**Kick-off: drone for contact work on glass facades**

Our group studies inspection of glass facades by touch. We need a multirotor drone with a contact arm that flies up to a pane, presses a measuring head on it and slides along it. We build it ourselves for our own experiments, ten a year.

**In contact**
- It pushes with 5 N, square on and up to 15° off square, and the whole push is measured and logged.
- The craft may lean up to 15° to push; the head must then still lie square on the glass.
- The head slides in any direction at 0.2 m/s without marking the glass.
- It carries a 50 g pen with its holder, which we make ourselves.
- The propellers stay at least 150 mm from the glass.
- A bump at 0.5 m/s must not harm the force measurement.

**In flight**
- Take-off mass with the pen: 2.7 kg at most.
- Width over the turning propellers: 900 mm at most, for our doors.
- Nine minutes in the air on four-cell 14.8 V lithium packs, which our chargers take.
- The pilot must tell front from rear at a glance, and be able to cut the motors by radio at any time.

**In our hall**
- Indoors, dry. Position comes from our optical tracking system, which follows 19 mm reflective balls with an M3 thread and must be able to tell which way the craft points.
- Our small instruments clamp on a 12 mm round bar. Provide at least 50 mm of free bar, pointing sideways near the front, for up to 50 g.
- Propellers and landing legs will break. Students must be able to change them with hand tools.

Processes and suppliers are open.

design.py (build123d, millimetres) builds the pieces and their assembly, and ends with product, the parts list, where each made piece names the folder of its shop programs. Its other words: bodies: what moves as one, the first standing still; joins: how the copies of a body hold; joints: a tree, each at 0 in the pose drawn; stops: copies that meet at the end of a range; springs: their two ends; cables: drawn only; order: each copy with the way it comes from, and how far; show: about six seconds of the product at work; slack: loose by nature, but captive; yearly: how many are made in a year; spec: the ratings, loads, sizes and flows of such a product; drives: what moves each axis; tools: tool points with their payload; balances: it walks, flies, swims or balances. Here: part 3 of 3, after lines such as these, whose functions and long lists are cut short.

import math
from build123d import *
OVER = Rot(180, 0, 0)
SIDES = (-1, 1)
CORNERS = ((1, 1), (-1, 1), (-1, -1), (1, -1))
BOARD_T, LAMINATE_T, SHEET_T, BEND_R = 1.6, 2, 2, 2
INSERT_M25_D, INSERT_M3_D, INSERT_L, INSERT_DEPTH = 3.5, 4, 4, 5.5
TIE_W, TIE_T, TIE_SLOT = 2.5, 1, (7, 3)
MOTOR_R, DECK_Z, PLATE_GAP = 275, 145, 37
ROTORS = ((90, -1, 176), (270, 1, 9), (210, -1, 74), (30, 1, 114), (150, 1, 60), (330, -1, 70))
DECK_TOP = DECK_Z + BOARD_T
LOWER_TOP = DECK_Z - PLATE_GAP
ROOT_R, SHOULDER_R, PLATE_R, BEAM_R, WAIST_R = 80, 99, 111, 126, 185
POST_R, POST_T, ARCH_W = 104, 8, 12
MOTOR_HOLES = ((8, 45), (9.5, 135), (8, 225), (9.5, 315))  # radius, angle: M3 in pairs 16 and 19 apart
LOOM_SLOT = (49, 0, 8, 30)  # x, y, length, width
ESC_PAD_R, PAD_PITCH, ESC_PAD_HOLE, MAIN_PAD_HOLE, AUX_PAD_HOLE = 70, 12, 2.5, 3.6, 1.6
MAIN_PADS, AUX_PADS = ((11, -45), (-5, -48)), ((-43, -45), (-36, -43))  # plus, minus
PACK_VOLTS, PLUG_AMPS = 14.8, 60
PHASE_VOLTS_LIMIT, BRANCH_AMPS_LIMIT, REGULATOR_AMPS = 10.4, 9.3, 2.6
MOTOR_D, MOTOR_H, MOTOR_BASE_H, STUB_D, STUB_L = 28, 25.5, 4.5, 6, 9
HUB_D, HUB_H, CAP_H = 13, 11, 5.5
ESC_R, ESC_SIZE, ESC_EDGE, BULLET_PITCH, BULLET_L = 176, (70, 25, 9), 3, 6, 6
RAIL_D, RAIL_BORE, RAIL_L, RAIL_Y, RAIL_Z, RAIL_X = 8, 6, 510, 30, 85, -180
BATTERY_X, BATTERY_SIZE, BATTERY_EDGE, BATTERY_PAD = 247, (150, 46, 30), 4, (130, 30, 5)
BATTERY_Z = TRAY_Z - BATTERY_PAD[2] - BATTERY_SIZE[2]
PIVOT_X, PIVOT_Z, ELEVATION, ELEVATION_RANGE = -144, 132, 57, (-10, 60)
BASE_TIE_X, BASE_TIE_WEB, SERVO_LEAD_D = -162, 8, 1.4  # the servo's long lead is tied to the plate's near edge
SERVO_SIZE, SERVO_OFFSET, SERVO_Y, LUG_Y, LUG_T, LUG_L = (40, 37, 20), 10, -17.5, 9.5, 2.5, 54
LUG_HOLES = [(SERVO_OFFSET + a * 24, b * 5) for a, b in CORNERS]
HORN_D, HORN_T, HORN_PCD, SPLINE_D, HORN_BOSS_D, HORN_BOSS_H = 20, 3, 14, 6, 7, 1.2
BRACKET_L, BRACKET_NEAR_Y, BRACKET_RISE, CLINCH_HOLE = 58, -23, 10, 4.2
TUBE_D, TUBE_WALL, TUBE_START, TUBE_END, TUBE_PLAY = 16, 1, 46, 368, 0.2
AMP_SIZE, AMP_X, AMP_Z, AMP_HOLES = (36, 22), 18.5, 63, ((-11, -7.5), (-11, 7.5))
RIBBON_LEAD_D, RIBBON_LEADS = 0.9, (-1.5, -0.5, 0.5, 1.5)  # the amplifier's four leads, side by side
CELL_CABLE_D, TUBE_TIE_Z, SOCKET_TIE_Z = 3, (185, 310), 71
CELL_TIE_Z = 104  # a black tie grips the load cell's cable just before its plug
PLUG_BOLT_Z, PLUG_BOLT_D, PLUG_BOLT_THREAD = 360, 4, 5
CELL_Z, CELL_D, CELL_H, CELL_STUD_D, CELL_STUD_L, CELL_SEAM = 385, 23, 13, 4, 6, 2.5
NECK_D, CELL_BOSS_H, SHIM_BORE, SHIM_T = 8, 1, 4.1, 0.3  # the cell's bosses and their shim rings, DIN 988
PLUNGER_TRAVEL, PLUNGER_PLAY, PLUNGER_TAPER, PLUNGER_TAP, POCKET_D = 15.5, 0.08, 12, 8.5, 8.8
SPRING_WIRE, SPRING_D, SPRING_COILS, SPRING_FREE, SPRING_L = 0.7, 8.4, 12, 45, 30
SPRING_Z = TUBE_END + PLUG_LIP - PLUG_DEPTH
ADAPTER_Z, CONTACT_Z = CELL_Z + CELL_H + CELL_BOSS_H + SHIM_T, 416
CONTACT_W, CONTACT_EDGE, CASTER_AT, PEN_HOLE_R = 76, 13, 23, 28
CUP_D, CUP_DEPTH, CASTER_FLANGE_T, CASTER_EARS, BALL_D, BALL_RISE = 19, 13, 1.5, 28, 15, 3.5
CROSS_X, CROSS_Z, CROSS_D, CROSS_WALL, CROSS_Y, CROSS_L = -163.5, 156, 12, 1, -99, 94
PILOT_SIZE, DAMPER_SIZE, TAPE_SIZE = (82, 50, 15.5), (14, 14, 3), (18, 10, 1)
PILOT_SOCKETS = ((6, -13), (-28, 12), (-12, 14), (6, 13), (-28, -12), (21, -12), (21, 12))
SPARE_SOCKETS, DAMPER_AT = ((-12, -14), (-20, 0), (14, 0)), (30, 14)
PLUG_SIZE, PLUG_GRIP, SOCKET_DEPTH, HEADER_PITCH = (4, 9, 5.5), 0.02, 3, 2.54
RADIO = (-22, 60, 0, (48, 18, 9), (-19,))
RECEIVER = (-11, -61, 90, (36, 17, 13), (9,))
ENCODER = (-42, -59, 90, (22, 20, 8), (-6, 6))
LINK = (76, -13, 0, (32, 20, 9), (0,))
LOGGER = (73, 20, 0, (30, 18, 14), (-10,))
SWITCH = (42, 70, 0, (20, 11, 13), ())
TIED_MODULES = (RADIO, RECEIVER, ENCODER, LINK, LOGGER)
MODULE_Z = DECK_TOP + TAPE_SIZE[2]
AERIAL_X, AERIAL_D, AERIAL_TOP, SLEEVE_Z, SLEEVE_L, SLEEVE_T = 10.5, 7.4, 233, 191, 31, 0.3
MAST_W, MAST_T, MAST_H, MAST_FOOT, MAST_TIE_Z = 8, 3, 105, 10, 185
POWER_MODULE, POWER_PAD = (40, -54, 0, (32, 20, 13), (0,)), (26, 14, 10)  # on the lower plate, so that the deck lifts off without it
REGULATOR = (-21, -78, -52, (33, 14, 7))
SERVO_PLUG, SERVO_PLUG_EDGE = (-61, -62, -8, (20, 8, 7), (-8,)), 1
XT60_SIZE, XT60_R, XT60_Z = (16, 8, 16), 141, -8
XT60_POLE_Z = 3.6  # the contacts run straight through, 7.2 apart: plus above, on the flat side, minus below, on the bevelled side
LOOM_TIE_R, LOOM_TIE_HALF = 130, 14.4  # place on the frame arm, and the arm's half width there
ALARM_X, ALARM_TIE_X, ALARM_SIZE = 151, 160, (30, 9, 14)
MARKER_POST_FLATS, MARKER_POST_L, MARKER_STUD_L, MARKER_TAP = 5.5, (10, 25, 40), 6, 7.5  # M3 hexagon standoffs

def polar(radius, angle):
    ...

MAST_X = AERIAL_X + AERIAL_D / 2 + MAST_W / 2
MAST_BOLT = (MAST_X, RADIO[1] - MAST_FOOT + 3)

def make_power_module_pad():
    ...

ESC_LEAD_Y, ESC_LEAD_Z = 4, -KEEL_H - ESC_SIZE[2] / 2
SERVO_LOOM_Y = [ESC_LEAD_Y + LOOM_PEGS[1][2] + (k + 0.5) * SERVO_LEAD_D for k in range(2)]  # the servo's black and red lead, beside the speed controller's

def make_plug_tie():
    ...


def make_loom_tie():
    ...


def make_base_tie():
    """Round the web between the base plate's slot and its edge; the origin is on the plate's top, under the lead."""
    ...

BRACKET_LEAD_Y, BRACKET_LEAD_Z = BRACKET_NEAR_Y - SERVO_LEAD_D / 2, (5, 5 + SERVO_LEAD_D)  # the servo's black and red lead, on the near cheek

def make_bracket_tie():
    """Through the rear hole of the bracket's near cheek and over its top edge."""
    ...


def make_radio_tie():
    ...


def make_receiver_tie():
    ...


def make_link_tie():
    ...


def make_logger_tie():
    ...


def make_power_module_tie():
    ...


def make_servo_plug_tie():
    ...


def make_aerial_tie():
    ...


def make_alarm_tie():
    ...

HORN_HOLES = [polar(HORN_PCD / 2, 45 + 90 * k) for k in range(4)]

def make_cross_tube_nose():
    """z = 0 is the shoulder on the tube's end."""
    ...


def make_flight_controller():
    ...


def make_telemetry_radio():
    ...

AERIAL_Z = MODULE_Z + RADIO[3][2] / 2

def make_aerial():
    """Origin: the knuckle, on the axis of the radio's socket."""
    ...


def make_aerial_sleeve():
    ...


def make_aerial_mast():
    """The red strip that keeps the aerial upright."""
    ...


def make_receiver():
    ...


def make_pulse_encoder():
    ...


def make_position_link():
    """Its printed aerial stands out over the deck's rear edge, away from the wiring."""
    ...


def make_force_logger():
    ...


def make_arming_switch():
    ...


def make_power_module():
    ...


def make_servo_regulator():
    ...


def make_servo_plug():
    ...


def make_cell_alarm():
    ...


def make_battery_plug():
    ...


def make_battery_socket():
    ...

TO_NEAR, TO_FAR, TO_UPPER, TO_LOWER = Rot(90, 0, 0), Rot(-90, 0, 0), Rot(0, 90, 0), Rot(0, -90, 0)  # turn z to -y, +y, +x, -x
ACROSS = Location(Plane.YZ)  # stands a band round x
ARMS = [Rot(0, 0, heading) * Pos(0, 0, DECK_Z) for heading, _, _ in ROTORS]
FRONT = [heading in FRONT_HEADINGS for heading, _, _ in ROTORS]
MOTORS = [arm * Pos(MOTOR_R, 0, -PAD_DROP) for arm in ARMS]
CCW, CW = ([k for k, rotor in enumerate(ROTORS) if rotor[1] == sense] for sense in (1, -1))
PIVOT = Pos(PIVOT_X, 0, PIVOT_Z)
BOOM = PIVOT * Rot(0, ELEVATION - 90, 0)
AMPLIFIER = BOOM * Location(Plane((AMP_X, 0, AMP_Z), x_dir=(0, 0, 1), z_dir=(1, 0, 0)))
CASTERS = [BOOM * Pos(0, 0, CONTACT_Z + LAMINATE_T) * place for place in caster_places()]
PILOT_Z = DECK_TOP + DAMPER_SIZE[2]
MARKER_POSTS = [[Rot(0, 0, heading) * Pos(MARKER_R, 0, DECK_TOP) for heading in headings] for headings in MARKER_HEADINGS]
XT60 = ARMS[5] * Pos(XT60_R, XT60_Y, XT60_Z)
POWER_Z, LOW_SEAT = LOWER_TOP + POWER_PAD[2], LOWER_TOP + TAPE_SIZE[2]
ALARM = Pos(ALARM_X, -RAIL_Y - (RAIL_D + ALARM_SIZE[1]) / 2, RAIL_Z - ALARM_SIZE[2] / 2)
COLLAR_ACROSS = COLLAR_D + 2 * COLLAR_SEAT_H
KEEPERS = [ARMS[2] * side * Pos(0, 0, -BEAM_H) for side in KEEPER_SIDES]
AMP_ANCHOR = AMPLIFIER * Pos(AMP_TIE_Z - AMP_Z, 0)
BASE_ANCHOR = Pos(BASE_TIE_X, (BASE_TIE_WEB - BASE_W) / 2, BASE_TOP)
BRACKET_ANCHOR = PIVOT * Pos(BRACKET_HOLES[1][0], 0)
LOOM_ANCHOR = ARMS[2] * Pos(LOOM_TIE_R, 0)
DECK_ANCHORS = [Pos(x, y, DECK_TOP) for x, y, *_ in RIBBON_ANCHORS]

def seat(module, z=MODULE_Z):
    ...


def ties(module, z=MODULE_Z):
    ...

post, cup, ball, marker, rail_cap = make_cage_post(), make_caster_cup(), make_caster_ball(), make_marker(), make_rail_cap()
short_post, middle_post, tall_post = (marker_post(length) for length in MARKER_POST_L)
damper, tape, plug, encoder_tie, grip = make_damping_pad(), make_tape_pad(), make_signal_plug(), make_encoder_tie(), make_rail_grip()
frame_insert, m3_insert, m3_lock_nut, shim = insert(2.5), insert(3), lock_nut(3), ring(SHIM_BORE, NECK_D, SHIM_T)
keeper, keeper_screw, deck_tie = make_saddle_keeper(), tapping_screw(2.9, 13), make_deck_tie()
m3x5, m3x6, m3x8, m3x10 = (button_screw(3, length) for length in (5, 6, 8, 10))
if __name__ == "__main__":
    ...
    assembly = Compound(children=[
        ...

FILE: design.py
        Pos(CROSS_X, CROSS_Y, CROSS_Z) * TO_FAR * make_cross_tube_nose(),  # Cross tube nose-1
        *[Pos(a * DAMPER_AT[0], b * DAMPER_AT[1], DECK_TOP) * damper for a, b in CORNERS],  # Damping pad
        Pos(0, 0, PILOT_Z) * make_flight_controller(),  # Flight controller-1
        *[Pos(x, y, PILOT_Z + PILOT_SIZE[2] - SOCKET_DEPTH) * plug for x, y in PILOT_SOCKETS],  # Signal plug
        *[seat(module, DECK_TOP) * tape for module in (*TIED_MODULES, SWITCH)],  # Tape pad
        *[place * tape for place in (seat(REGULATOR, LOWER_TOP), seat(SERVO_PLUG, LOWER_TOP) * Pos(TIE_W, 0))],  # Tape pad
        seat(RADIO) * make_telemetry_radio(),  # Telemetry radio-1
        Pos(AERIAL_X, RADIO[1], AERIAL_Z) * make_aerial(),  # Aerial-1
        Pos(AERIAL_X, RADIO[1], SLEEVE_Z) * make_aerial_sleeve(),  # Aerial sleeve-1
        Pos(MAST_X, RADIO[1], DECK_TOP) * make_aerial_mast(),  # Aerial mast-1
        Pos(*MAST_BOLT, DECK_TOP + MAST_T) * m3x10,  # Mast screw-1
        Pos(*MAST_BOLT, DECK_Z) * OVER * m3_lock_nut,  # Mast nut-1
        Pos(AERIAL_X, RADIO[1], MAST_TIE_Z) * make_aerial_tie(),  # Aerial tie-1
        seat(RECEIVER) * make_receiver(),  # Receiver-1
        seat(ENCODER) * make_pulse_encoder(),  # Pulse encoder-1
        seat(LINK) * make_position_link(),  # Position link-1
        seat(LOGGER) * make_force_logger(),  # Force logger-1
        seat(SWITCH) * make_arming_switch(),  # Arming switch-1
        ties(RADIO)[0] * make_radio_tie(),  # Radio tie-1
        ties(RECEIVER)[0] * make_receiver_tie(),  # Receiver tie-1
        *[place * encoder_tie for place in ties(ENCODER)],  # Encoder tie
        ties(LINK)[0] * make_link_tie(),  # Link tie-1
        ties(LOGGER)[0] * make_logger_tie(),  # Logger tie-1
        seat(POWER_MODULE, LOWER_TOP) * make_power_module_pad(),  # Power module pad-1
        seat(POWER_MODULE, POWER_Z) * make_power_module(),  # Power module-1
        ties(POWER_MODULE, POWER_Z)[0] * make_power_module_tie(),  # Power module tie-1
        seat(REGULATOR, LOW_SEAT) * make_servo_regulator(),  # Servo regulator-1
        seat(SERVO_PLUG, LOW_SEAT) * make_servo_plug(),  # Servo plug-1
        ties(SERVO_PLUG, LOW_SEAT)[0] * make_servo_plug_tie(),  # Servo plug tie-1
        XT60 * make_battery_socket(),  # Battery socket-1
        XT60 * make_battery_plug(),  # Battery plug-1
        ARMS[5] * Pos(LOOM_TIE_R, 0) * ACROSS * make_plug_tie(),  # Plug tie-1
        LOOM_ANCHOR * ACROSS * make_loom_tie(),  # Loom tie-1
        BASE_ANCHOR * ACROSS * make_base_tie(),  # Base tie-1
        BRACKET_ANCHOR * ACROSS * make_bracket_tie(),  # Bracket tie-1
        *[anchor * ACROSS * deck_tie for anchor in DECK_ANCHORS],  # Deck tie
        ALARM * make_cell_alarm(),  # Cell alarm-1
        Pos(ALARM_TIE_X, -RAIL_Y, RAIL_Z) * ACROSS * make_alarm_tie(),  # Alarm tie-1
        *[place * short_post for place in MARKER_POSTS[0]],  # Short marker post
        *[place * middle_post for place in MARKER_POSTS[1]],  # Middle marker post
        *[place * tall_post for place in MARKER_POSTS[2]],  # Tall marker post
        *[place * Pos(0, 0, -BOARD_T) * OVER * m3x8 for places in MARKER_POSTS for place in places],  # Marker screw
        *[place * Pos(0, 0, length) * marker for places, length in zip(MARKER_POSTS, MARKER_POST_L) for place in places],  # Marker
    ])


# The product

def copies(name, count, first=1):
    return [f"{name}-{k}" for k in range(first, first + count)]


def share(name, each, k):
    """The copies of a piece that belong to rotor k."""
    return copies(name, each, first=each * k + 1)


def point(place, *xyz):
    return [round(v, 2) for v in (place * Pos(*xyz)).position]


def way(place, *xyz):
    return [round(v, 4) for v in (place * Pos(*xyz)).position - place.position]


def made(folder, material, finish, **more):
    return {"folder": folder, "material": material, "finish": finish, **more}


def bought(name, material, finish, grams, **more):
    return {"bought": name, "material": material, "finish": finish, "grams": grams, **more}


def standard(name, finish="blackened steel"):
    return {"bought": name, "finish": finish}


def thread(male, d, pitch, start, end, **more):
    return {"male": male, "d": d, "pitch": pitch, "from": list(start), "to": list(end), **more}


def put(names, direction=None, travel=30):
    names = [names] if isinstance(names, str) else names
    return {"put": names, "from": list(direction), "travel": travel} if direction else {"put": names}


def tied(*names):
    return [{"put": [name], "in_place": "tied"} for name in names]


ABOVE, BELOW, NEAR, FAR, AHEAD, BEHIND = (0, 0, 1), (0, 0, -1), (0, -1, 0), (0, 1, 0), (-1, 0, 0), (1, 0, 0)
OUTWARD, INWARD, UPPER_SIDE, LOWER_SIDE = way(BOOM, 0, 0, 1), way(BOOM, 0, 0, -1), way(BOOM, 1, 0, 0), way(BOOM, -1, 0, 0)
ARM_NAMES = [f"{'Black' if front else 'White'} arm-{FRONT[:k + 1].count(front)}" for k, front in enumerate(FRONT)]
PROPELLERS = [[f"CCW propeller-{CCW.index(k) + 1}", f"Silver hub cap-{CCW.index(k) + 1}"] if k in CCW else [f"CW propeller-{CW.index(k) + 1}", f"Black hub cap-{CW.index(k) + 1}"] for k in range(6)]
MOTOR_NAME = {1: "Motor", -1: "CW motor"}


def motor_parts(k, *parts):
    """Those parts of rotor k's motor; it has two of each bearing ring."""
    sense = ROTORS[k][1]
    return [name for part in parts for name in share(f"{MOTOR_NAME[sense]} {part}", 2 if "ring" in part else 1, (CCW if sense > 0 else CW).index(k))]


MOTOR_FIXED = [motor_parts(k, "base", "stator", "winding", "bearing outer ring") for k in range(6)]
MOTOR_TURNING = [motor_parts(k, "bell", "magnets", "shaft", "circlip", "bearing inner ring") for k in range(6)]
DECK_MODULES = ["Telemetry radio-1", "Receiver-1", "Pulse encoder-1", "Position link-1", "Force logger-1", "Arming switch-1"]
MODULE_TIES = [("Radio tie-1", 0), ("Receiver tie-1", 1), ("Encoder tie-1", 2), ("Encoder tie-2", 2), ("Link tie-1", 3), ("Logger tie-1", 4)]
POST_NAMES = [*copies("Short marker post", 2), *copies("Middle marker post", 2), "Tall marker post-1"]

FRAME_ARM = "frame arm for 450 and 550 multirotor frames, 215 mm, glass-filled nylon with moulded-in M2.5 inserts"
MOTOR = {1: "outrunner motor 2212 CCW, 920 rpm/V, 14.8 V, 12 A, with M6 right-hand stub", -1: "outrunner motor 2212 CW, 920 rpm/V, 14.8 V, 12 A, with M6 left-hand stub"}
SERVO = "standard servo, steel gears 600:1, 7.4 V, 7.5 N m and 4.5 A at stall, with disc horn"
IDLER_BEARING = "flanged ball bearing MF106ZZ, 6 x 10 x 3"
CASTER = "nylon ball caster, 15 mm ball, 30 N"
PROPELLER = {1: "propeller 9.4 x 4.3, anticlockwise, self-tightening M6 right hand", -1: "propeller 9.4 x 4.3, clockwise, self-tightening M6 left hand"}
TIE = bought("nylon cable tie 2.5 mm", "PA6", "white plastic", 0.3, flexible=True)
BLACK, WHITE, GREY, RED, CARBON, BARE = "#1b1b1d plastic", "#ece8e2 plastic", "#a9a8b6 plastic", "#b3323a plastic", "#242426 plastic", "aluminium"
LAMINATE, ALLOY, SHEET = "FR4", "aluminium 6061-T6", "aluminium 5052-H32"

def rotor_pieces(sense):
    """Motor and propeller of one sense. The air's drag tightens the hub: a right-hand thread turns anticlockwise, a left-hand thread clockwise."""
    name, motor, left = MOTOR_NAME[sense], MOTOR[sense], sense < 0
    return {
        f"{name} base": bought(motor, "aluminium", "#1b1b1d paint", 7, threads=[thread(False, 3, 0.5, (*polar(*hole), 0), (*polar(*hole), MOTOR_BASE_H)) for hole in MOTOR_HOLES]),
        f"{name} stator": bought(motor, "electrical steel", "steel", 14),
        f"{name} winding": bought(motor, "copper", "copper", 9),
        f"{name} bearing outer ring": bought(motor, "bearing steel", "steel", 0.6),
        f"{name} bearing inner ring": bought(motor, "bearing steel", "steel", 0.3),
        f"{name} bell": bought(motor, "steel and aluminium", "#1b1b1d paint", 12.5, threads=[thread(True, STUB_D, 1, (0, 0, MOTOR_H), (0, 0, MOTOR_H + STUB_L), left=left)]),
        f"{name} magnets": bought(motor, "neodymium", "nickel", 8),
        f"{name} shaft": bought(motor, "hardened steel", "steel", 1.6),
        f"{name} circlip": bought(motor, "spring steel", "blackened steel", 0.06),
        f"{'CW' if left else 'CCW'} propeller": bought(PROPELLER[sense], "PA6-GF30", "#8f909b plastic", 11, threads=[thread(False, STUB_D, 1, (0, 0, 0), (0, 0, HUB_H), left=left)]),
    }


def marker_post_piece(length):
    threads = [thread(False, 3, 0.5, (0, 0, 0), (0, 0, MARKER_TAP)), thread(True, 3, 0.5, (0, 0, length), (0, 0, length + MARKER_STUD_L))]
    return bought(f"nylon hexagon standoff M3 x {length}, male and female", "PA6", WHITE, round(0.03 * length, 2), threads=threads)


def shoulder_screw_piece(length, grams):
    return bought(f"shoulder screw {PLUG_BOLT_D} x {length:g}, M3", "steel", "blackened steel", grams, threads=[thread(True, 3, 0.5, (0, 0, -length), (0, 0, -length - PLUG_BOLT_THREAD))])


PIECES = {
    "Lower plate": made("lower_plate", "FR4", BLACK),
    "Upper plate": made("upper_plate", LAMINATE, BLACK),
    "Landing bow": made("landing_bow", "PA12", BLACK),
    "Rail hanger": made("rail_hanger", "PA12", BLACK),
    "Battery tray": made("battery_tray", LAMINATE, CARBON),
    "Tray clamp": made("tray_clamp", "PA12", BLACK),
    "Battery pad": made("battery_pad", "foam", "black foam"),
    "Damping pad": made("damping_pad", "foam", "black foam"),
    "Tape pad": made("tape_pad", "foam", "black foam"),
    "Power module pad": made("power_module_pad", "foam", "black foam"),
    "Joint base plate": made("joint_base_plate", LAMINATE, CARBON),
    "Arm rest": made("arm_rest", "rubber EPDM", "black rubber"),
    "Servo bracket": made("servo_bracket", SHEET, BARE, threads=[thread(False, 3, 0.5, (x, LUG_Y, z), (x, LUG_Y - SHEET_T, z)) for x, z in LUG_HOLES]),
    "Idler standoff": made("idler_standoff", "stainless steel 303", "stainless steel"),
    "Yoke": made("yoke", SHEET, BARE),
    "Tube shoe": made("tube_shoe", "PA12", BLACK),
    "Root socket": made("root_socket", "PA12", GREY),
    "Arm tube": made("arm_tube", ALLOY, "#262224 anodised"),
    "Amplifier board": made("amplifier_board", "FR4", "#1d2a22 plastic"),
    "Head collar": made("head_collar", "PA12", GREY),
    "Rear plate": made("rear_plate", LAMINATE, CARBON),
    "Front frame": made("front_frame", LAMINATE, CARBON),
    "Contact plate": made("contact_plate", LAMINATE, CARBON),
    "Cage post": made("cage_post", "PA6", WHITE),
    "Tube plug": made("tube_plug", "acetal (POM)", BLACK),
    "Plunger": made("plunger", ALLOY, BARE),
    "Plunger spring": made("plunger_spring", "spring steel", "steel"),
    "Cell adapter": made("cell_adapter", ALLOY, BARE),
    "Cross tube saddle": made("cross_tube_saddle", "PA12", BLACK),
    "Saddle keeper": made("saddle_keeper", "PA12", BLACK),
    "Cross tube nose": made("cross_tube_nose", "PA12", RED),
    "Aerial mast": made("aerial_mast", "PA12", "#8e2a2c plastic"),
    "White arm": bought(FRAME_ARM, "PA6-GF30", WHITE, 53),
    "Black arm": bought(FRAME_ARM, "PA6-GF30", BLACK, 53),
    **{f"{name} insert": bought(FRAME_ARM, "brass", "brass", 0.16, threads=[thread(False, 2.5, 0.45, (0, 0, 0), (0, 0, -INSERT_L))]) for name in ("Upper", "Lower")},
    **{f"{name} marker post": marker_post_piece(length) for name, length in zip(("Short", "Middle", "Tall"), MARKER_POST_L)},
    **rotor_pieces(1),
    **rotor_pieces(-1),
    "Silver hub cap": bought(PROPELLER[1], "aluminium", BARE, 1),
    "Black hub cap": bought(PROPELLER[-1], "aluminium", "#3a3a42 paint", 1),
    "Speed controller": bought(f"brushless speed controller 30 A, 11.1 to 14.8 V, with current sensor and a limit set to {BRANCH_AMPS_LIMIT} A, in its sleeve", "PVC", "#2b252b plastic", 27),
    "Rail": bought("carbon tube 8 x 6 x 510", "carbon fibre", CARBON, 17.3),
    "Rail cap": bought("end cap for 8 mm tube", "PVC", BLACK, 0.5),
    "Cross tube": bought("carbon tube 12 x 10 x 94", "carbon fibre", "#33271f plastic", 5),
    "Battery": bought("lithium polymer battery 4S 14.8 V 4000 mAh 30C with balance lead", "lithium polymer", "#3d383c plastic", 430),
    "Battery strap": bought("hook-and-loop strap 20 x 300", "fabric", "black fabric", 5, flexible=True),
    "Battery plug": bought(f"XT60 plug {PLUG_AMPS} A", "PA6", "#e8b445 plastic", 3.5),
    "Battery socket": bought(f"XT60 socket {PLUG_AMPS} A", "PA6", "#e8b445 plastic", 3.5),
    "Power module": bought("power module 90 A with current sensor and 5.3 V 3 A output", "PVC", "#c23b36 plastic", 24),
    "Servo regulator": bought("step-down regulator 7.4 V 5 A, in its sleeve", "PVC", "#3c5f9e plastic", 12),
    "Servo plug": bought("keyed two-pole plug pair 5 A", "PA6", "#c23b36 plastic", 2),
    "Cell alarm": bought("cell monitor 4S with low-voltage alarm, in its sleeve", "PVC", "#1f4f8f plastic", 8),
    "Servo case": bought(SERVO, "aluminium and PA6", BLACK, 64),
    "Servo output": bought(SERVO, "steel and aluminium", BARE, 6, threads=[thread(False, 3, 0.5, (x, y, 0), (x, y, -HORN_T)) for x, y in HORN_HOLES]),
    "Load cell": bought("miniature load cell 100 N with support diaphragm, safe to 150 N and 1.5 N m of bending, 5 V bridge, M4 studs", "stainless steel", "stainless steel", 24,
                        threads=[thread(True, CELL_STUD_D, 0.7, (0, 0, z), (0, 0, z + s * CELL_STUD_L)) for s, z in zip(SIDES, (-CELL_BOSS_H, CELL_H + CELL_BOSS_H))]),
    "Cell shim": bought(f"shim ring DIN 988 {CELL_STUD_D} x {NECK_D} x {SHIM_T}", "steel", "steel", 0.1),
    "Caster cup": bought(CASTER, "PA6", "#e2d6d6 plastic", 3),
    "Caster ball": bought(CASTER, "acetal", WHITE, 2.5),
    "Flight controller": bought("flight controller with inertial sensors and barometer, 5 V 2 W", "ABS", BLACK, 32),
    "Signal plug": bought("keyed six-pole signal plug, 1.25 pitch", "PA6", WHITE, 0.2),
    "Telemetry radio": bought("telemetry radio 915 MHz 5 V 0.5 W with aerial", "PVC", BLACK, 12),
    "Aerial": bought("telemetry radio 915 MHz 5 V 0.5 W with aerial", "TPU", BLACK, 8),
    "Aerial sleeve": bought("shrink sleeve 8 mm", "PVC", WHITE, 0.3),
    "Receiver": bought("radio control receiver 2.4 GHz 5 V 0.5 W", "PVC", "#4d5262 plastic", 12),
    "Pulse encoder": bought("pulse-position encoder module 5 V 0.1 W", "PVC", "#2f2838 plastic", 5),
    "Position link": bought("wireless serial module 2.4 GHz with printed aerial, for the tracking system, 5 V 1 W", "PVC", "#77747c plastic", 9),
    "Force logger": bought("microcontroller module 5 V 0.3 W, in its sleeve", "PVC", "#7fa6c9 plastic", 9),
    "Arming switch": bought("arming push switch with lamp, 3.3 V", "ABS", BLACK, 3),
    "Marker": bought("reflective marker ball 19 mm, M3", "PS", "#a9a5aa plastic", 2, threads=[thread(False, 3, 0.5, (0, 0, 0), (0, 0, MARKER_TAP))]),
    **{f"{name} tie": TIE for name in ("Controller", "Rail", "Socket", "Lower tube", "Upper tube", "Aerial", "Radio", "Receiver", "Encoder", "Link", "Logger", "Power module", "Servo plug", "Plug", "Loom", "Alarm")},
    **{f"{name} tie": TIE for name in ("Amplifier", "Bracket", "Deck")},
    **{f"{name} tie": {**TIE, "finish": BLACK} for name in ("Cell cable", "Base")},
    **{f"{name} insert": {"bought": "INSERT M3x4"} for name in ("Hanger", "Clamp", "Socket", "Saddle")},
    # Every thread in metal that has no lock nut takes removable thread locker.
    **{f"{name} screw": standard("ISO4762 M2.5x5") for name in ("Upper", "Lower")},
    **{f"{name} screw": standard("ISO7380 M3x8") for name in ("Clamp", "Rear post", "Marker")},
    **{f"{name} screw": standard("ISO7380 M3x10") for name in ("Base", "Bracket", "Flange", "Mast")},
    **{f"{name} nut": standard("ISO10511 M3") for name in ("Base", "Bracket", "Plug")},
    **{f"{name} nut": standard("ISO10511 M3", "zinc steel") for name in ("Flange", "Caster", "Mast", "Collar")},
    "Front post screw": bought("nylon pan head screw M3 x 8", "PA6", BLACK, 0.1, threads=[thread(True, 3, 0.5, (0, 0, 0), (0, 0, -8))]),
    "Lug screw": standard("ISO7380 M3x6", "zinc steel"),
    "Idler screw": standard("ISO7380 M3x12", "zinc steel"),
    "Horn screw": standard("ISO7380 M3x5", "zinc steel"),
    "Hanger screw": standard("ISO7380 M3x6", "zinc steel"),
    "Caster screw": standard("ISO7380 M3x8", "zinc steel"),
    "Cross tube screw": standard("ISO4026 M3x5", "zinc steel"),
    "Amplifier screw": standard("TAPPING 2.2x6.5"),
    "Bow screw": standard("ISO4762 M2.5x14"),
    "Bow sleeve": bought("round spacer 2.7 x 5 x 8", "aluminium", BARE, 0.3),
    "Bow washer": bought("large washer DIN 9021 M2.5", "steel", "zinc steel", 0.3),
    "Motor screw": standard("ISO4762 M3x8"),
    "Pinch screw": standard("TAPPING 2.9x16"),
    "Keeper screw": standard("TAPPING 2.9x13"),
    "Root screw": standard("ISO4762 M3x25"),
    "Shoe bolt": standard("ISO4762 M4x40", "zinc steel"),
    **{f"{name} washer": standard("ISO7089 M4", "zinc steel") for name in ("Shoe", "Contact")},
    "Shoe nut": standard("ISO10511 M4", "zinc steel"),
    "Collar bolt": shoulder_screw_piece(COLLAR_ACROSS, 3.3),
    "Plug bolt": shoulder_screw_piece(TUBE_D, 2.4),
    "Contact screw": standard("ISO7380 M4x8"),
    "Rail grip": {"bought": "FOOT 10x3"},
    "Idler nut": {"bought": "CLINCH M3"},
    "Idler inner ring": bought(IDLER_BEARING, "bearing steel", "steel", 0.3),
    "Idler outer ring": bought(IDLER_BEARING, "bearing steel", "steel", 0.5),
}

CONTACT_ARM = [
    "Yoke-1", "Servo output-1", "Idler outer ring-1", *copies("Horn screw", 4), "Tube shoe-1", "Root socket-1", *copies("Socket insert", 4), *copies("Root screw", 4), "Arm tube-1",
    *copies("Shoe washer", 2), "Shoe bolt-1", "Shoe nut-1", "Amplifier board-1", *copies("Amplifier screw", 2), "Socket tie-1", "Lower tube tie-1", "Upper tube tie-1", "Head collar-1",
    "Collar bolt-1", "Collar nut-1", "Rear plate-1", *copies("Flange screw", 4), *copies("Flange nut", 4), *copies("Cage post", 4), "Front frame-1", *copies("Rear post screw", 4),
    *copies("Front post screw", 4), "Tube plug-1", "Plug bolt-1", "Plug nut-1", "Plunger spring-1", "Amplifier tie-1", "Cell cable tie-1"]
PROBE = ["Plunger-1", "Load cell-1", *copies("Cell shim", 2), "Cell adapter-1", "Contact plate-1", "Contact washer-1", "Contact screw-1", *copies("Caster cup", 4), *copies("Caster screw", 8),
         *copies("Caster nut", 8)]

JOINS = [
    # "glue" on foam and rubber pads is their self-adhesive film, and "tie" on the battery a hook-and-loop strap
    *[[tie, name, "tie"] for k in range(6) for tie in share("Controller tie", 2, k) for name in (ARM_NAMES[k], f"Speed controller-{k + 1}")],
    *[[rail, holder, "clamp"] for rail in copies("Rail", 2) for holder in (*copies("Landing bow", 2), "Rail hanger-1")],
    *[[grip, "Tray clamp-1", "glue"] for grip in copies("Rail grip", 2)],
    *[[name, host, "press"] for kind, count, host in (("Hanger", 2, "Rail hanger-1"), ("Clamp", 2, "Tray clamp-1"), ("Socket", 4, "Root socket-1"), ("Saddle", 2, "Cross tube saddle-1"))
      for name in copies(f"{kind} insert", count)],
    *[[tie, name, "tie"] for k, tie in enumerate(copies("Rail tie", 4)) for name in (f"Rail-{k % 2 + 1}", "Battery tray-1")],
    *[[strap, name, "tie"] for strap in copies("Battery strap", 2) for name in ("Battery-1", "Battery tray-1")],
    ["Battery pad-1", "Battery tray-1", "glue"],
    *[[cap, rail, "glue"] for cap, rail in zip(copies("Rail cap", 2), copies("Rail", 2))], ["Arm rest-1", "Rail hanger-1", "glue"],
    ["Idler nut-1", "Servo bracket-1", "press"], ["Idler outer ring-1", "Yoke-1", "press"],
    ["Socket tie-1", "Root socket-1", "tie"], ["Lower tube tie-1", "Arm tube-1", "tie"], ["Upper tube tie-1", "Arm tube-1", "tie"],
    ["Amplifier tie-1", "Root socket-1", "tie"], ["Cell cable tie-1", "Arm tube-1", "tie"], ["Base tie-1", "Joint base plate-1", "tie"], ["Bracket tie-1", "Servo bracket-1", "tie"],
    *[[tie, "Upper plate-1", "tie"] for tie in copies("Deck tie", 2)],
    ["Head collar-1", "Arm tube-1", "glue"], ["Cross tube nose-1", "Cross tube-1", "glue"],
    *[[pad, name, "glue"] for pad in copies("Damping pad", 4) for name in ("Upper plate-1", "Flight controller-1")],
    *[[plug, "Flight controller-1", "press"] for plug in copies("Signal plug", len(PILOT_SOCKETS))],
    *[[f"Tape pad-{k + 1}", name, "glue"] for k, module in enumerate(DECK_MODULES) for name in ("Upper plate-1", module)],
    *[[pad, name, "glue"] for pad, module in (("Tape pad-7", "Servo regulator-1"), ("Tape pad-8", "Servo plug-1")) for name in ("Lower plate-1", module)],
    *[[tie, name, "tie"] for tie, k in MODULE_TIES for name in ("Upper plate-1", DECK_MODULES[k])],
    *[[holder, name, how] for holder, how in (("Power module pad-1", "glue"), ("Power module tie-1", "tie")) for name in ("Lower plate-1", "Power module-1")],
    ["Aerial sleeve-1", "Aerial-1", "press"], ["Aerial tie-1", "Aerial-1", "tie"], ["Aerial tie-1", "Aerial mast-1", "tie"],
    ["Battery plug-1", "Battery socket-1", "press"], ["Plug tie-1", "Battery socket-1", "tie"], ["Plug tie-1", ARM_NAMES[5], "tie"], ["Loom tie-1", ARM_NAMES[2], "tie"],
    ["Alarm tie-1", "Cell alarm-1", "tie"], ["Alarm tie-1", "Rail-1", "tie"], ["Servo plug tie-1", "Servo plug-1", "tie"],
]


def rotor_arm(k):
    return {"group": f"rotor arm {k + 1}", "steps": [
        put([ARM_NAMES[k], *share("Upper insert", 4, k), *share("Lower insert", 2, k)]), put(MOTOR_FIXED[k] + MOTOR_TURNING[k], ABOVE), put(share("Motor screw", 4, k), BELOW, 70),
        put(f"Speed controller-{k + 1}", BELOW, 60), *tied(*share("Controller tie", 2, k))]}


ORDER = [
    put("Lower plate-1"), put(copies("Tape pad", 2, first=7), ABOVE), put(["Servo regulator-1", "Servo plug-1"], ABOVE), *tied("Servo plug tie-1"),
    put("Power module pad-1", ABOVE), put("Power module-1", ABOVE), *tied("Power module tie-1"),  # its leads are soldered while the plate lies open
    *[step for k in range(6) for step in (rotor_arm(k), put(f"@rotor arm {k + 1}", ABOVE, 60))],
    put(copies("Lower screw", 8), BELOW), put(copies("Landing bow", 2), BELOW, 40), *[put(copies(name, 4), BELOW, 40) for name in ("Bow sleeve", "Bow washer", "Bow screw")],
    {"group": "contact plate", "steps": [
        put("Contact plate-1"), *[put([f"Caster cup-{k}", f"Caster ball-{k}"], OUTWARD) for k in range(1, 5)], put(copies("Caster screw", 8), OUTWARD), put(copies("Caster nut", 8), INWARD),
        put("Cell adapter-1", INWARD), put("Contact washer-1", OUTWARD), put("Contact screw-1", OUTWARD)]},
    {"group": "load cell", "steps": [put("Load cell-1"), put("Cell shim-1", INWARD), put("Cell shim-2", OUTWARD)]},
    {"group": "cage", "steps": [
        put("Rear plate-1"), put("Head collar-1", INWARD), put(copies("Flange screw", 4), OUTWARD), put(copies("Flange nut", 4), INWARD),
        put(copies("Cage post", 4), OUTWARD), put(copies("Rear post screw", 4), INWARD)]},
    {"group": "boom", "steps": [
        put("Arm tube-1"), put("@cage", OUTWARD, 60), put("Tube plug-1", OUTWARD, 140), put("Plunger spring-1", OUTWARD, 140), put("Plunger-1", OUTWARD, 130),
        put("Plug bolt-1", UPPER_SIDE, 60), put("Plug nut-1", LOWER_SIDE, 50), put("Collar bolt-1", UPPER_SIDE, 70), put("Collar nut-1", LOWER_SIDE),
        put("@load cell", OUTWARD, 60), put("@contact plate", OUTWARD), put("Front frame-1", OUTWARD), put(copies("Front post screw", 4), OUTWARD)]},
    {"group": "socket", "steps": [
        put("Root socket-1"), put(copies("Socket insert", 4), INWARD, 40), put("Amplifier board-1", UPPER_SIDE), put(copies("Amplifier screw", 2), UPPER_SIDE), *tied("Socket tie-1", "Amplifier tie-1")]},
    {"group": "yoke", "steps": [put("Yoke-1"), put(["Idler outer ring-1", "Idler inner ring-1"], NEAR)]},
    {"group": "contact arm", "steps": [  # the shoe is drawn onto the tube while its jaws are still free
        put("Tube shoe-1"), put("@socket", OUTWARD), put("@boom", OUTWARD, 60), put("Shoe washer-1", NEAR), put("Shoe bolt-1", NEAR, 50), put("Shoe washer-2", FAR), put("Shoe nut-1", FAR),
        put("@yoke", INWARD, 70), put(copies("Root screw", 4), INWARD, 70)]},
    {"group": "hanger", "steps": [put("Rail hanger-1"), put(copies("Hanger insert", 2), ABOVE), put("Arm rest-1", ABOVE)]},
    {"group": "joint", "steps": [
        put("Servo bracket-1"), put("Idler nut-1", FAR, 40), put("Joint base plate-1", BELOW), put(copies("Bracket screw", 4), BELOW), put(copies("Bracket nut", 4), ABOVE, 40),
        put("@hanger", BELOW), put(copies("Hanger screw", 2), ABOVE), put(["Servo case-1", "Servo output-1"], ABOVE, 40), put(copies("Lug screw", 4), FAR),
        {"put": ["@contact arm"], "path": [[0, HORN_BOSS_H + 0.4, 0], way(BOOM, 0, 0, 50)]}, put(copies("Horn screw", 4), FAR), put("Idler standoff-1", NEAR), put("Idler screw-1", NEAR)]},
    put("@joint", ABOVE, 80), put(copies("Base screw", 4), BELOW), put(copies("Base nut", 4), ABOVE, 50),
    put(copies("Rail", 2), BEHIND, 300), put(copies("Pinch screw", 6), BELOW), put(copies("Rail cap", 2), BEHIND),
    {"group": "deck", "steps": [
        put("Upper plate-1"), put(POST_NAMES, ABOVE), put(copies("Marker screw", 5), BELOW),
        put("Aerial mast-1", ABOVE), put("Mast screw-1", ABOVE), put("Mast nut-1", BELOW), put(copies("Tape pad", 6), ABOVE), put(DECK_MODULES[1:], ABOVE),
        put([DECK_MODULES[0], "Aerial-1"], ABOVE, 120), put("Aerial sleeve-1", ABOVE, 70), *tied(*[tie for tie, _ in MODULE_TIES], "Aerial tie-1", *copies("Deck tie", 2))]},
    put("@deck", ABOVE, 60), put(copies("Upper screw", 24), ABOVE), put(copies("Marker", 5), ABOVE),
    put(copies("Damping pad", 4), ABOVE), put("Flight controller-1", ABOVE), put(copies("Signal plug", len(PILOT_SOCKETS)), ABOVE),
    {"group": "clamp", "steps": [put("Tray clamp-1"), put(copies("Clamp insert", 2), BELOW), put(copies("Rail grip", 2), BELOW)]},
    put("@clamp", ABOVE), put("Battery tray-1", BELOW), put(copies("Clamp screw", 2), BELOW), *tied(*copies("Rail tie", 4)),
    put("Battery pad-1", BELOW), put("Battery-1", BEHIND, 170), *tied(*copies("Battery strap", 2)),
    put("Cell alarm-1", NEAR, 20), *tied("Alarm tie-1"), put("Battery socket-1", ABOVE), *tied("Plug tie-1", "Loom tie-1", "Base tie-1", "Bracket tie-1"),
    put("Battery plug-1", way(XT60, 1, 0, 0), 12),
    *tied("Cell cable tie-1", "Lower tube tie-1", "Upper tube tie-1"),
    {"group": "saddle", "steps": [put("Cross tube saddle-1"), put(copies("Saddle insert", 2), ABOVE)]},
    put("@saddle", ABOVE, 20), *[put(f"Saddle keeper-{k}", way(place, 0, 1, 0), 15) for k, place in enumerate(KEEPERS, 1)], put(copies("Keeper screw", 2), BELOW),
    put("Cross tube-1", NEAR, 60), put(copies("Cross tube screw", 2), ABOVE), put("Cross tube nose-1", FAR, 12),
    *[put(names, ABOVE) for names in PROPELLERS],
]

WORLD = Location()
PLUG_TOP = PILOT_Z + PILOT_SIZE[2] - SOCKET_DEPTH + PLUG_SIZE[2]
HEADER_X, HEADER_Z = PILOT_SIZE[0] / 2 + 1.5, PILOT_Z + PILOT_SIZE[2] / 2
POLES_COLOURS = ((-1, "red"), (1, "black"))
LOOM_COLOURS = ((-1, "#7a2a28"), (0, "black"), (1, "#cdb9a6"))  # supply, ground and signal, side by side


def end(place, xyz, heading, body="frame"):
    """A point of a cable with the way that it runs there."""
    return body, point(place, *xyz), way(place, *heading)


def via(place, *points, body="frame"):
    return [(body, point(place, *xyz), None) for xyz in points]


def under_tie(place, y, z, along=1, body="frame"):
    """A lead runs straight through a tie that stands round the place's x."""
    return [end(place, (s * along * (TIE_W / 2 + 0.5), y, z), (along, 0, 0), body) for s in SIDES]


def cable(d, colour, *stations):
    """Where no way is given, the cable runs on from the point before to the point after."""
    through = []
    for k, (body, at, heading) in enumerate(stations):
        heading = heading or (Vector(at) - Vector(stations[k - 1][1])).normalized() + (Vector(stations[k + 1][1]) - Vector(at)).normalized()
        through.append([body, at, [round(v, 3) for v in Vector(heading).normalized()]])
    return {"d": d, "finish": f"{colour} rubber", "through": through}


def at_plug(k, leaving=True, aside=0):
    x, y = PILOT_SOCKETS[k]
    return end(WORLD, (x, y + aside, PLUG_TOP), ABOVE if leaving else BELOW)


def at_module(module, side, aside=0, leaving=True, header=2, z=MODULE_Z):
    length, _, height = module[3]
    return end(seat(module, z), (side * (length / 2 + header), aside, height / 2), (side if leaving else -side, 0, 0))


def at_power_module(side, aside, leaving=True, rise=0):
    return at_module(POWER_MODULE, side, aside, leaving, 0, POWER_Z + rise)


def at_servo(rise):
    return end(PIVOT, (SERVO_OFFSET + SERVO_SIZE[0] / 2 + 2.5, SERVO_Y + 3, rise), AHEAD)


def round_bracket(k):
    """The servo's black or red lead: under the bracket's tie, round the cheek's rear edge and into the grommet."""
    rise, turn, grommet = 1.8 * SIDES[k], SERVO_OFFSET + BRACKET_L / 2, SERVO_Y + 3
    return [*under_tie(BRACKET_ANCHOR, BRACKET_LEAD_Y, BRACKET_LEAD_Z[k]), end(PIVOT, (turn, BRACKET_LEAD_Y, BRACKET_LEAD_Z[k]), BEHIND),
            end(PIVOT, (turn + 5, (BRACKET_LEAD_Y + grommet) / 2, (BRACKET_LEAD_Z[k] + rise) / 2), (0, 1, -0.7)), end(PIVOT, (turn, grommet, rise), AHEAD), at_servo(rise)]


def rotor_cables(k):
    """Supply, signal and the three phases of one speed controller."""
    arm, inner, bullets = ARMS[k], ESC_R - ESC_SIZE[0] / 2, ESC_R + ESC_SIZE[0] / 2 + BULLET_L
    pin = (3, -3, -1, 5, 1, -5)[k] * HEADER_PITCH
    side = math.copysign(1, pin)
    between_plates = {3: [(14, side * 36, 133), (41, pin + side * 4, 132)], 1: [(-20, side * 16, 127), (38, pin, 131)], 5: [(55, side * 22, 130)]}[round(abs(pin) / HEADER_PITCH)]
    supply = [cable(2.4, colour, end(arm, (inner, s * ESC_LEAD_Y, ESC_LEAD_Z), AHEAD), end(arm, (LOOM_TIE_R - 2, s * ESC_LEAD_Y, ESC_LEAD_Z), AHEAD),
                    *via(arm, (POST_R, s * 3.5, -21), (ROOT_R + 3, s * 4.5, -24)), end(arm, (ESC_PAD_R, s * PAD_PITCH / 2, -PLATE_GAP), BELOW)) for s, colour in POLES_COLOURS]
    signal = cable(1.6, "#6b3a1e", end(arm, (inner, 0, ESC_LEAD_Z + 0.5), AHEAD), *via(arm, (POST_R, 0, -16), (ROOT_R, 0, -18)), *via(WORLD, *between_plates),
                   end(WORLD, (LOOM_SLOT[0] + 1.5, pin, DECK_TOP), ABOVE), end(WORLD, (HEADER_X, pin, HEADER_Z), AHEAD))
    phases = [cable(1.8, "black", end(arm, (bullets, n * BULLET_PITCH, ESC_LEAD_Z), BEHIND), *via(arm, (226, y, -14.5), (233.5, y, -6), (240, y, 3), (249, (y + 2 * n) / 2, 4.5)),
                    end(MOTORS[k], (-MOTOR_D / 2 - 2.5, 2.2 * n, MOTOR_BASE_H / 2 + 0.25), (1, 0, -0.2))) for n, y in ((-1, -5.5), (0, 5.2), (1, 7.6))]
    return [*supply, signal, *phases]


BATTERY_FRONT = BATTERY_X - BATTERY_SIZE[0] / 2
AMP_LEAD_Z = BOARD_T + 2.2

# Supply rails
#   14.8 V, 60 A: battery (4S 4000 mAh, 120 A) - XT60, the only hard disconnect - power module - lower plate, all in thin-wall 12 AWG. Hover takes 21 A.
#     The motors never get the whole pack, which would drive 20 A through each. Two limits are set, and checked on the bench before the first flight:
#     the flight controller scales its outputs by the measured pack voltage, so that full throttle is PHASE_VOLTS_LIMIT (62% of a full pack, 74% at 14 V): 12 A in the phases, 8300 rpm, 7.5 N;
#     and each speed controller, by its own sensor, holds what it draws from the pack to BRANCH_AMPS_LIMIT, whatever it is told. Six of them, the stalled servo and the 5.3 V rail make 59 A.
#     The flight controller ends a climb or push that keeps a motor over its lasting 9 A for 30 s, and lands on low voltage.
#     As on any flight pack, this trunk has no fuse or cut-out, which would drop the craft.
#   14.8 V, 9.3 A each: lower plate, 15 A fuse - speed controller (30 A) in 16 AWG - motor by three phases in 18 AWG.
#   7.4 V, 5 A: lower plate, 4 A fuse - servo regulator - servo plug - servo (4.5 A at stall), so that a stall can't reset the flight controller.
#   5.3 V, 3 A: power module - flight controller, which feeds radio, receiver, pulse encoder, position link and force logger; the logger feeds amplifier and load cell.
# Signals
#   Speed controllers: main outputs 1 to 6 of the flight controller. Servo, with its own potentiometer: its auxiliary output. There is no brake and no fan.
#   Load cell - amplifier board - force logger - flight controller. The push is set by the position loop, which makes the craft act as a spring; the cell checks it.
#   Receiver - pulse encoder - flight controller. Position link - flight controller. The cell alarm watches the balance lead.
#   Stop: the arming switch and the radio's motor cut take the pulses from all six controllers at once. The servo, on its own rail, holds the arm until the rotors stand,
#     lowers it onto its rest at 30 degrees a second, and then loses its pulses too.
CABLES = [
    *[lead for k in range(6) for lead in rotor_cables(k)],
    # Battery, plug, power module, lower plate
    *[cable(3.4, colour, end(WORLD, (BATTERY_FRONT, -11 + 3 * s, BATTERY_Z + 12), AHEAD), *via(WORLD, (146 - 3 * s, -32, 59), (139 - 4 * s, -64, 70 + 4 * s)),
            *via(ARMS[5], (180 - 4 * s, -10, -55), (184 - 4 * s, -20, -27)), end(XT60, (XT60_SIZE[0] - 4, 0, -XT60_POLE_Z * s), AHEAD)) for s, colour in POLES_COLOURS],
    *[cable(3.4, colour, end(XT60, (-XT60_SIZE[0], 0, -XT60_POLE_Z * s), AHEAD), *via(XT60, (-42, 0, -5 - 2.5 * s)), at_power_module(1, -4 * s, leaving=False)) for s, colour in POLES_COLOURS],
    cable(3.4, "red", at_power_module(-1, 4), end(WORLD, (*MAIN_PADS[0], LOWER_TOP), BELOW)),
    cable(3.4, "black", at_power_module(-1, -4), end(WORLD, (*MAIN_PADS[1], LOWER_TOP), BELOW)),
    *[cable(1, colour, end(WORLD, (BATTERY_FRONT, -16 + n, BATTERY_Z + 22), AHEAD), *via(WORLD, (140, -28 + n, 64), (124, -38 + n, 74)), end(ALARM, (-ALARM_SIZE[0] / 2, n, ALARM_SIZE[2] / 2), BEHIND))
      for n, colour in enumerate(("red", "white", "white", "white", "black"), -2)],
    # Servo
    *[cable(1.4, colour, end(WORLD, (*pad, LOWER_TOP), ABOVE), *via(WORLD, (pad[0] + 2, pad[1] - 7, 116)), at_module(REGULATOR, -1, 3 + 1.5 * s, False, 0, LOW_SEAT))
      for (s, colour), pad in zip(POLES_COLOURS, AUX_PADS)],
    *[cable(1.4, colour, at_module(REGULATOR, -1, -3 + 1.5 * s, True, 0, LOW_SEAT), at_module(SERVO_PLUG, 1, 1.5 * s, False, 0, LOW_SEAT)) for s, colour in POLES_COLOURS],
    # Its supply leads are tied to the frame arm and the bracket, and the long one to the base plate too: no free length reaches a blade
    cable(SERVO_LEAD_D, "red", at_module(SERVO_PLUG, -1, -1.5, True, 0, LOW_SEAT), *via(ARMS[2], (106, 20, -30), (117, 13, -20.5)), *under_tie(LOOM_ANCHOR, SERVO_LOOM_Y[1], ESC_LEAD_Z),
          *via(ARMS[2], (138.5, 12.5, -13), (139.5, 17.5, -3), (137, 9, 3), (135, -12, 3)), *via(WORLD, (-124, -40, 142), (-124, -29, 139)), *round_bracket(1)),
    cable(SERVO_LEAD_D, "black", at_module(SERVO_PLUG, -1, 1, True, 0, LOW_SEAT), *via(ARMS[2], (106, 23, -31.5), (117, 13, -24)), *under_tie(LOOM_ANCHOR, SERVO_LOOM_Y[0], ESC_LEAD_Z),
          end(ARMS[2], (138, 6.5, -19.5), (1, 0, -1.3)), *via(WORLD, (-131, -76, 110), (-152, -74, 99), (-170, -66, 102), (-174, -53, 111.5)), *under_tie(BASE_ANCHOR, 0, SERVO_LEAD_D / 2),
          *via(WORLD, (-144, -42, 117), (-130, -32, 131)), *round_bracket(0)),
    cable(1.4, "#d9793f", at_plug(1), *via(WORLD, (-37, 12, 175), (-62, 8, 158), (-88, 0, 153), (-99, -6, 146), (-101, -12, 136)), at_servo(0)),
    # Load cell, amplifier, logger. Both plugs on the amplifier latch, and a tie grips each cable just before its plug
    cable(CELL_CABLE_D, "black", end(BOOM, (CELL_D / 2 + 2.5, 0, CELL_Z + CELL_H / 2), BEHIND, "probe"), *via(BOOM, (34, 0, 374), (48, 0, 358), (52, 0, 345), (45, 0, 335), (28, 0, 329), (14, 0, 322), body="arm"),
          *[end(BOOM, ((TUBE_D + CELL_CABLE_D) / 2, 0, z), BELOW, "arm") for z in (TUBE_TIE_Z[1], TUBE_TIE_Z[0], CELL_TIE_Z)], end(AMPLIFIER, (AMP_SIZE[0] / 2, 0, AMP_LEAD_Z), AHEAD, "arm")),
    # The leads cross the joint in a service loop over the servo, midway between the rotors: 107 mm between ties that lie 64 to 95 apart. To touch a blade it would need 133
    *[cable(RIBBON_LEAD_D, colour, end(AMPLIFIER, (-AMP_SIZE[0] / 2, -n, AMP_LEAD_Z), AHEAD, "arm"), *under_tie(AMP_ANCHOR, -n, RIBBON_LEAD_D / 2, -1, "arm"),
            end(BOOM, (AMP_X + 0.5, n, 12), BELOW, "arm"), end(BOOM, (28, 2 + n, 3), BEHIND, "arm"), end(WORLD, (-113, 7 + n, 175), BEHIND), *via(WORLD, (-102, 10 + n, 164), (-96, 12 + n, 151.5)),
            *under_tie(DECK_ANCHORS[0], n, RIBBON_LEAD_D / 2), *via(WORLD, (-64, 21 + n, 149), (-36, 33 + n, 148)),
            *under_tie(DECK_ANCHORS[1], n, RIBBON_LEAD_D / 2), at_module(LOGGER, -1, 3 + n, leaving=False))
      for n, colour in zip(RIBBON_LEADS, ("red", "black", "#e3d3c4", "#d98a63"))],
    *[cable(1, colour, at_module(LOGGER, -1, -3 + n), *via(WORLD, (49, 22 + n, 162), (56, 38 + n, 178), (46, 38 + n, 186), (28, 20 + n, 181)), at_plug(6, False, n))
      for n, colour in ((-1, "black"), (0, "#a9c4e4"), (1, "white"))],
    # Flight controller
    *[cable(1.2, colour, at_plug(0, aside=1.3 * n), *via(WORLD, (10 + n, -24, 176 + n), (21 + 2 * n, -62, 172 + n), (29 + 2 * n, -97, 152), (23 + n, -92, 129), (16, -72, 124 + n)),
            at_power_module(-1, -7.5, leaving=False, rise=1.3 * n)) for n, colour in ((-1, "#e6d8e4"), (0, "#6a2f66"), (1, "#35305a"), (2, "#9aa892"))],
    *[lead for n, colour in LOOM_COLOURS for lead in (
        cable(1, colour, at_plug(2, aside=n), *via(WORLD, (-20, 24 + n, 176), (-48, 42 + n, 165), (-57 + n, 54, 155)), at_module(RADIO, -1, -n, leaving=False)),
        cable(1, colour, at_plug(3, aside=n), *via(WORLD, (14, 24 + n, 176), (52, 54 + n, 161), (61 - n, 64, 156)), at_module(SWITCH, 1, -n, leaving=False, header=0)),
        cable(1, colour, at_module(ENCODER, 1, 3 + n), *via(WORLD, (-43 - n, -36, 158), (-34, -20 + n, 174)), at_plug(4, False, n)),
        cable(1, colour, at_module(RECEIVER, 1, -n), *via(WORLD, (-18, -33 + n, 155), (-31, -35 + n, 154)), at_module(ENCODER, 1, -3 + n, leaving=False)),
        cable(1, colour, at_module(LINK, -1, n), *via(WORLD, (52, -13 + n, 161), (45, -12 + n, 172), (30, -12 + n, 175)), at_plug(5, False, n)))],
    # The receiver's two whisker aerials
    *[cable(1, "#4a3f3c", at_module(RECEIVER, -1, 4 + s, header=0), *via(WORLD, (-20 - s, -94, 153), (-25 - s, -114, 135), (-21, -116, 75)), end(WORLD, (-32 - 5 * s, -118, 49), (-0.5, 0, -1))) for s in SIDES],
]

ROTOR_JOINTS = [f"rotor {k + 1}" for k in range(6)]


def flight(turns, elevation, seconds, pressed=0):
    rotors = {name: sense * 360 * turns for name, (_, sense, _) in zip(ROTOR_JOINTS, ROTORS)}
    return {"move": {**rotors, "arm pitch": elevation - ELEVATION, "plunger": -pressed}, "seconds": seconds, "steady": True}


BALL_TIP, OFF_SQUARE = CONTACT_Z + LAMINATE_T + BALL_RISE + BALL_D / 2, 15

product = {
    "name": "Hexacopter with a contact arm",
    "yearly": 10,
    "balances": True,
    "pieces": PIECES,
    "bodies": {"frame": ["Lower plate-1"], "arm": CONTACT_ARM, "probe": PROBE, **{ROTOR_JOINTS[k]: MOTOR_TURNING[k] + PROPELLERS[k] for k in range(6)},
               **{f"ball {k}": [f"Caster ball-{k}"] for k in range(1, 5)}},
    "joins": JOINS,
    "joints": [
        # The range is the controller's. Unpowered, the arm sinks onto its rest at the lower end, where the cage is 11 mm off the floor.
        {"name": "arm pitch", "type": "hinge", "on": "frame", "moves": "arm", "at": [PIVOT_X, 0, PIVOT_Z], "axis": [0, 1, 0], "range": [limit - ELEVATION for limit in ELEVATION_RANGE]},
        {"name": "plunger", "type": "slide", "on": "arm", "moves": "probe", "at": point(BOOM, 0, 0, PLUG_BOLT_Z), "axis": OUTWARD, "range": [-PLUNGER_TRAVEL, 0]},
        *[{"name": name, "type": "hinge", "on": "frame", "moves": name, "at": point(motor, 0, 0, MOTOR_H / 2), "axis": [0, 0, 1]} for name, motor in zip(ROTOR_JOINTS, MOTORS)],
        # The balls roll without end
        *[{"name": f"caster {k + 1}", "type": "ball", "on": "probe", "moves": f"ball {k + 1}", "at": point(caster, 0, 0, BALL_RISE), "axis": OUTWARD, "range": [-180, 180], "slack": True}
          for k, caster in enumerate(CASTERS)]],
    "stops": [{"joint": "arm pitch", "at": ELEVATION_RANGE[0] - ELEVATION, "between": ["Tube shoe-1", "Arm rest-1"]},
              *[{"joint": "plunger", "at": limit, "between": ["Plunger-1", "Plug bolt-1"]} for limit in (-PLUNGER_TRAVEL, 0)]],
    "springs": [{"copy": "Plunger spring-1", "from": ["arm", point(BOOM, 0, 0, SPRING_Z)], "to": ["probe", point(BOOM, 0, 0, SPRING_Z + SPRING_L)]}],

    # Rotor: 0.0104 N m/A at 920 rpm/V, 9 A for good and 12 A for a minute, 8300 rpm. Servo: a third of its stall torque for good;
    # the level arm with its pen takes 0.96 N m, the push with the head 15 degrees off square 0.44 more, and an upward slide another 0.65.
    "drives": [{"joint": "arm pitch", "by": ["Servo case-1", "Servo output-1"], "rated": 2.5, "peak": 7.5, "speed": 175, "brake": False},
               *[{"joint": ROTOR_JOINTS[k], "by": motor_parts(k, "stator", "magnets"), "rated": 0.09, "peak": 0.12, "speed": 49800, "brake": False} for k in range(6)]],
    # The payload is a pen with its holder, which is not fitted.
    "tools": [{"on": "Contact plate-1", "at": point(BOOM, 0, 0, BALL_TIP), "payload_kg": 0.05}],
    "cables": CABLES,
    "order": ORDER,
    "show": [flight(3, 30, 1), flight(6, 0, 1), flight(7, 0, 0.4, pressed=4), flight(9, 15, 0.8), flight(12, -8, 1), flight(15, 25, 1), flight(18, ELEVATION, 1)],
    "spec": {"grams": 2300, "volts": PACK_VOLTS, "watts": 300, "run_hours": 0.15,
             "loads": [{"on": "Contact plate-1", "newtons": 5, "way": INWARD, "at": point(BOOM, 0, 0, CONTACT_Z + LAMINATE_T)},
                       {"on": "Contact plate-1", "newtons": 5, "way": way(BOOM * Rot(0, OFF_SQUARE, 0), 0, 0, -1), "at": point(BOOM, CASTER_AT, 0, BALL_TIP)},
                       {"on": ARM_NAMES[0], "newtons": 7.5, "way": ABOVE, "at": point(MOTORS[0], 0, 0, 0)}]},
}
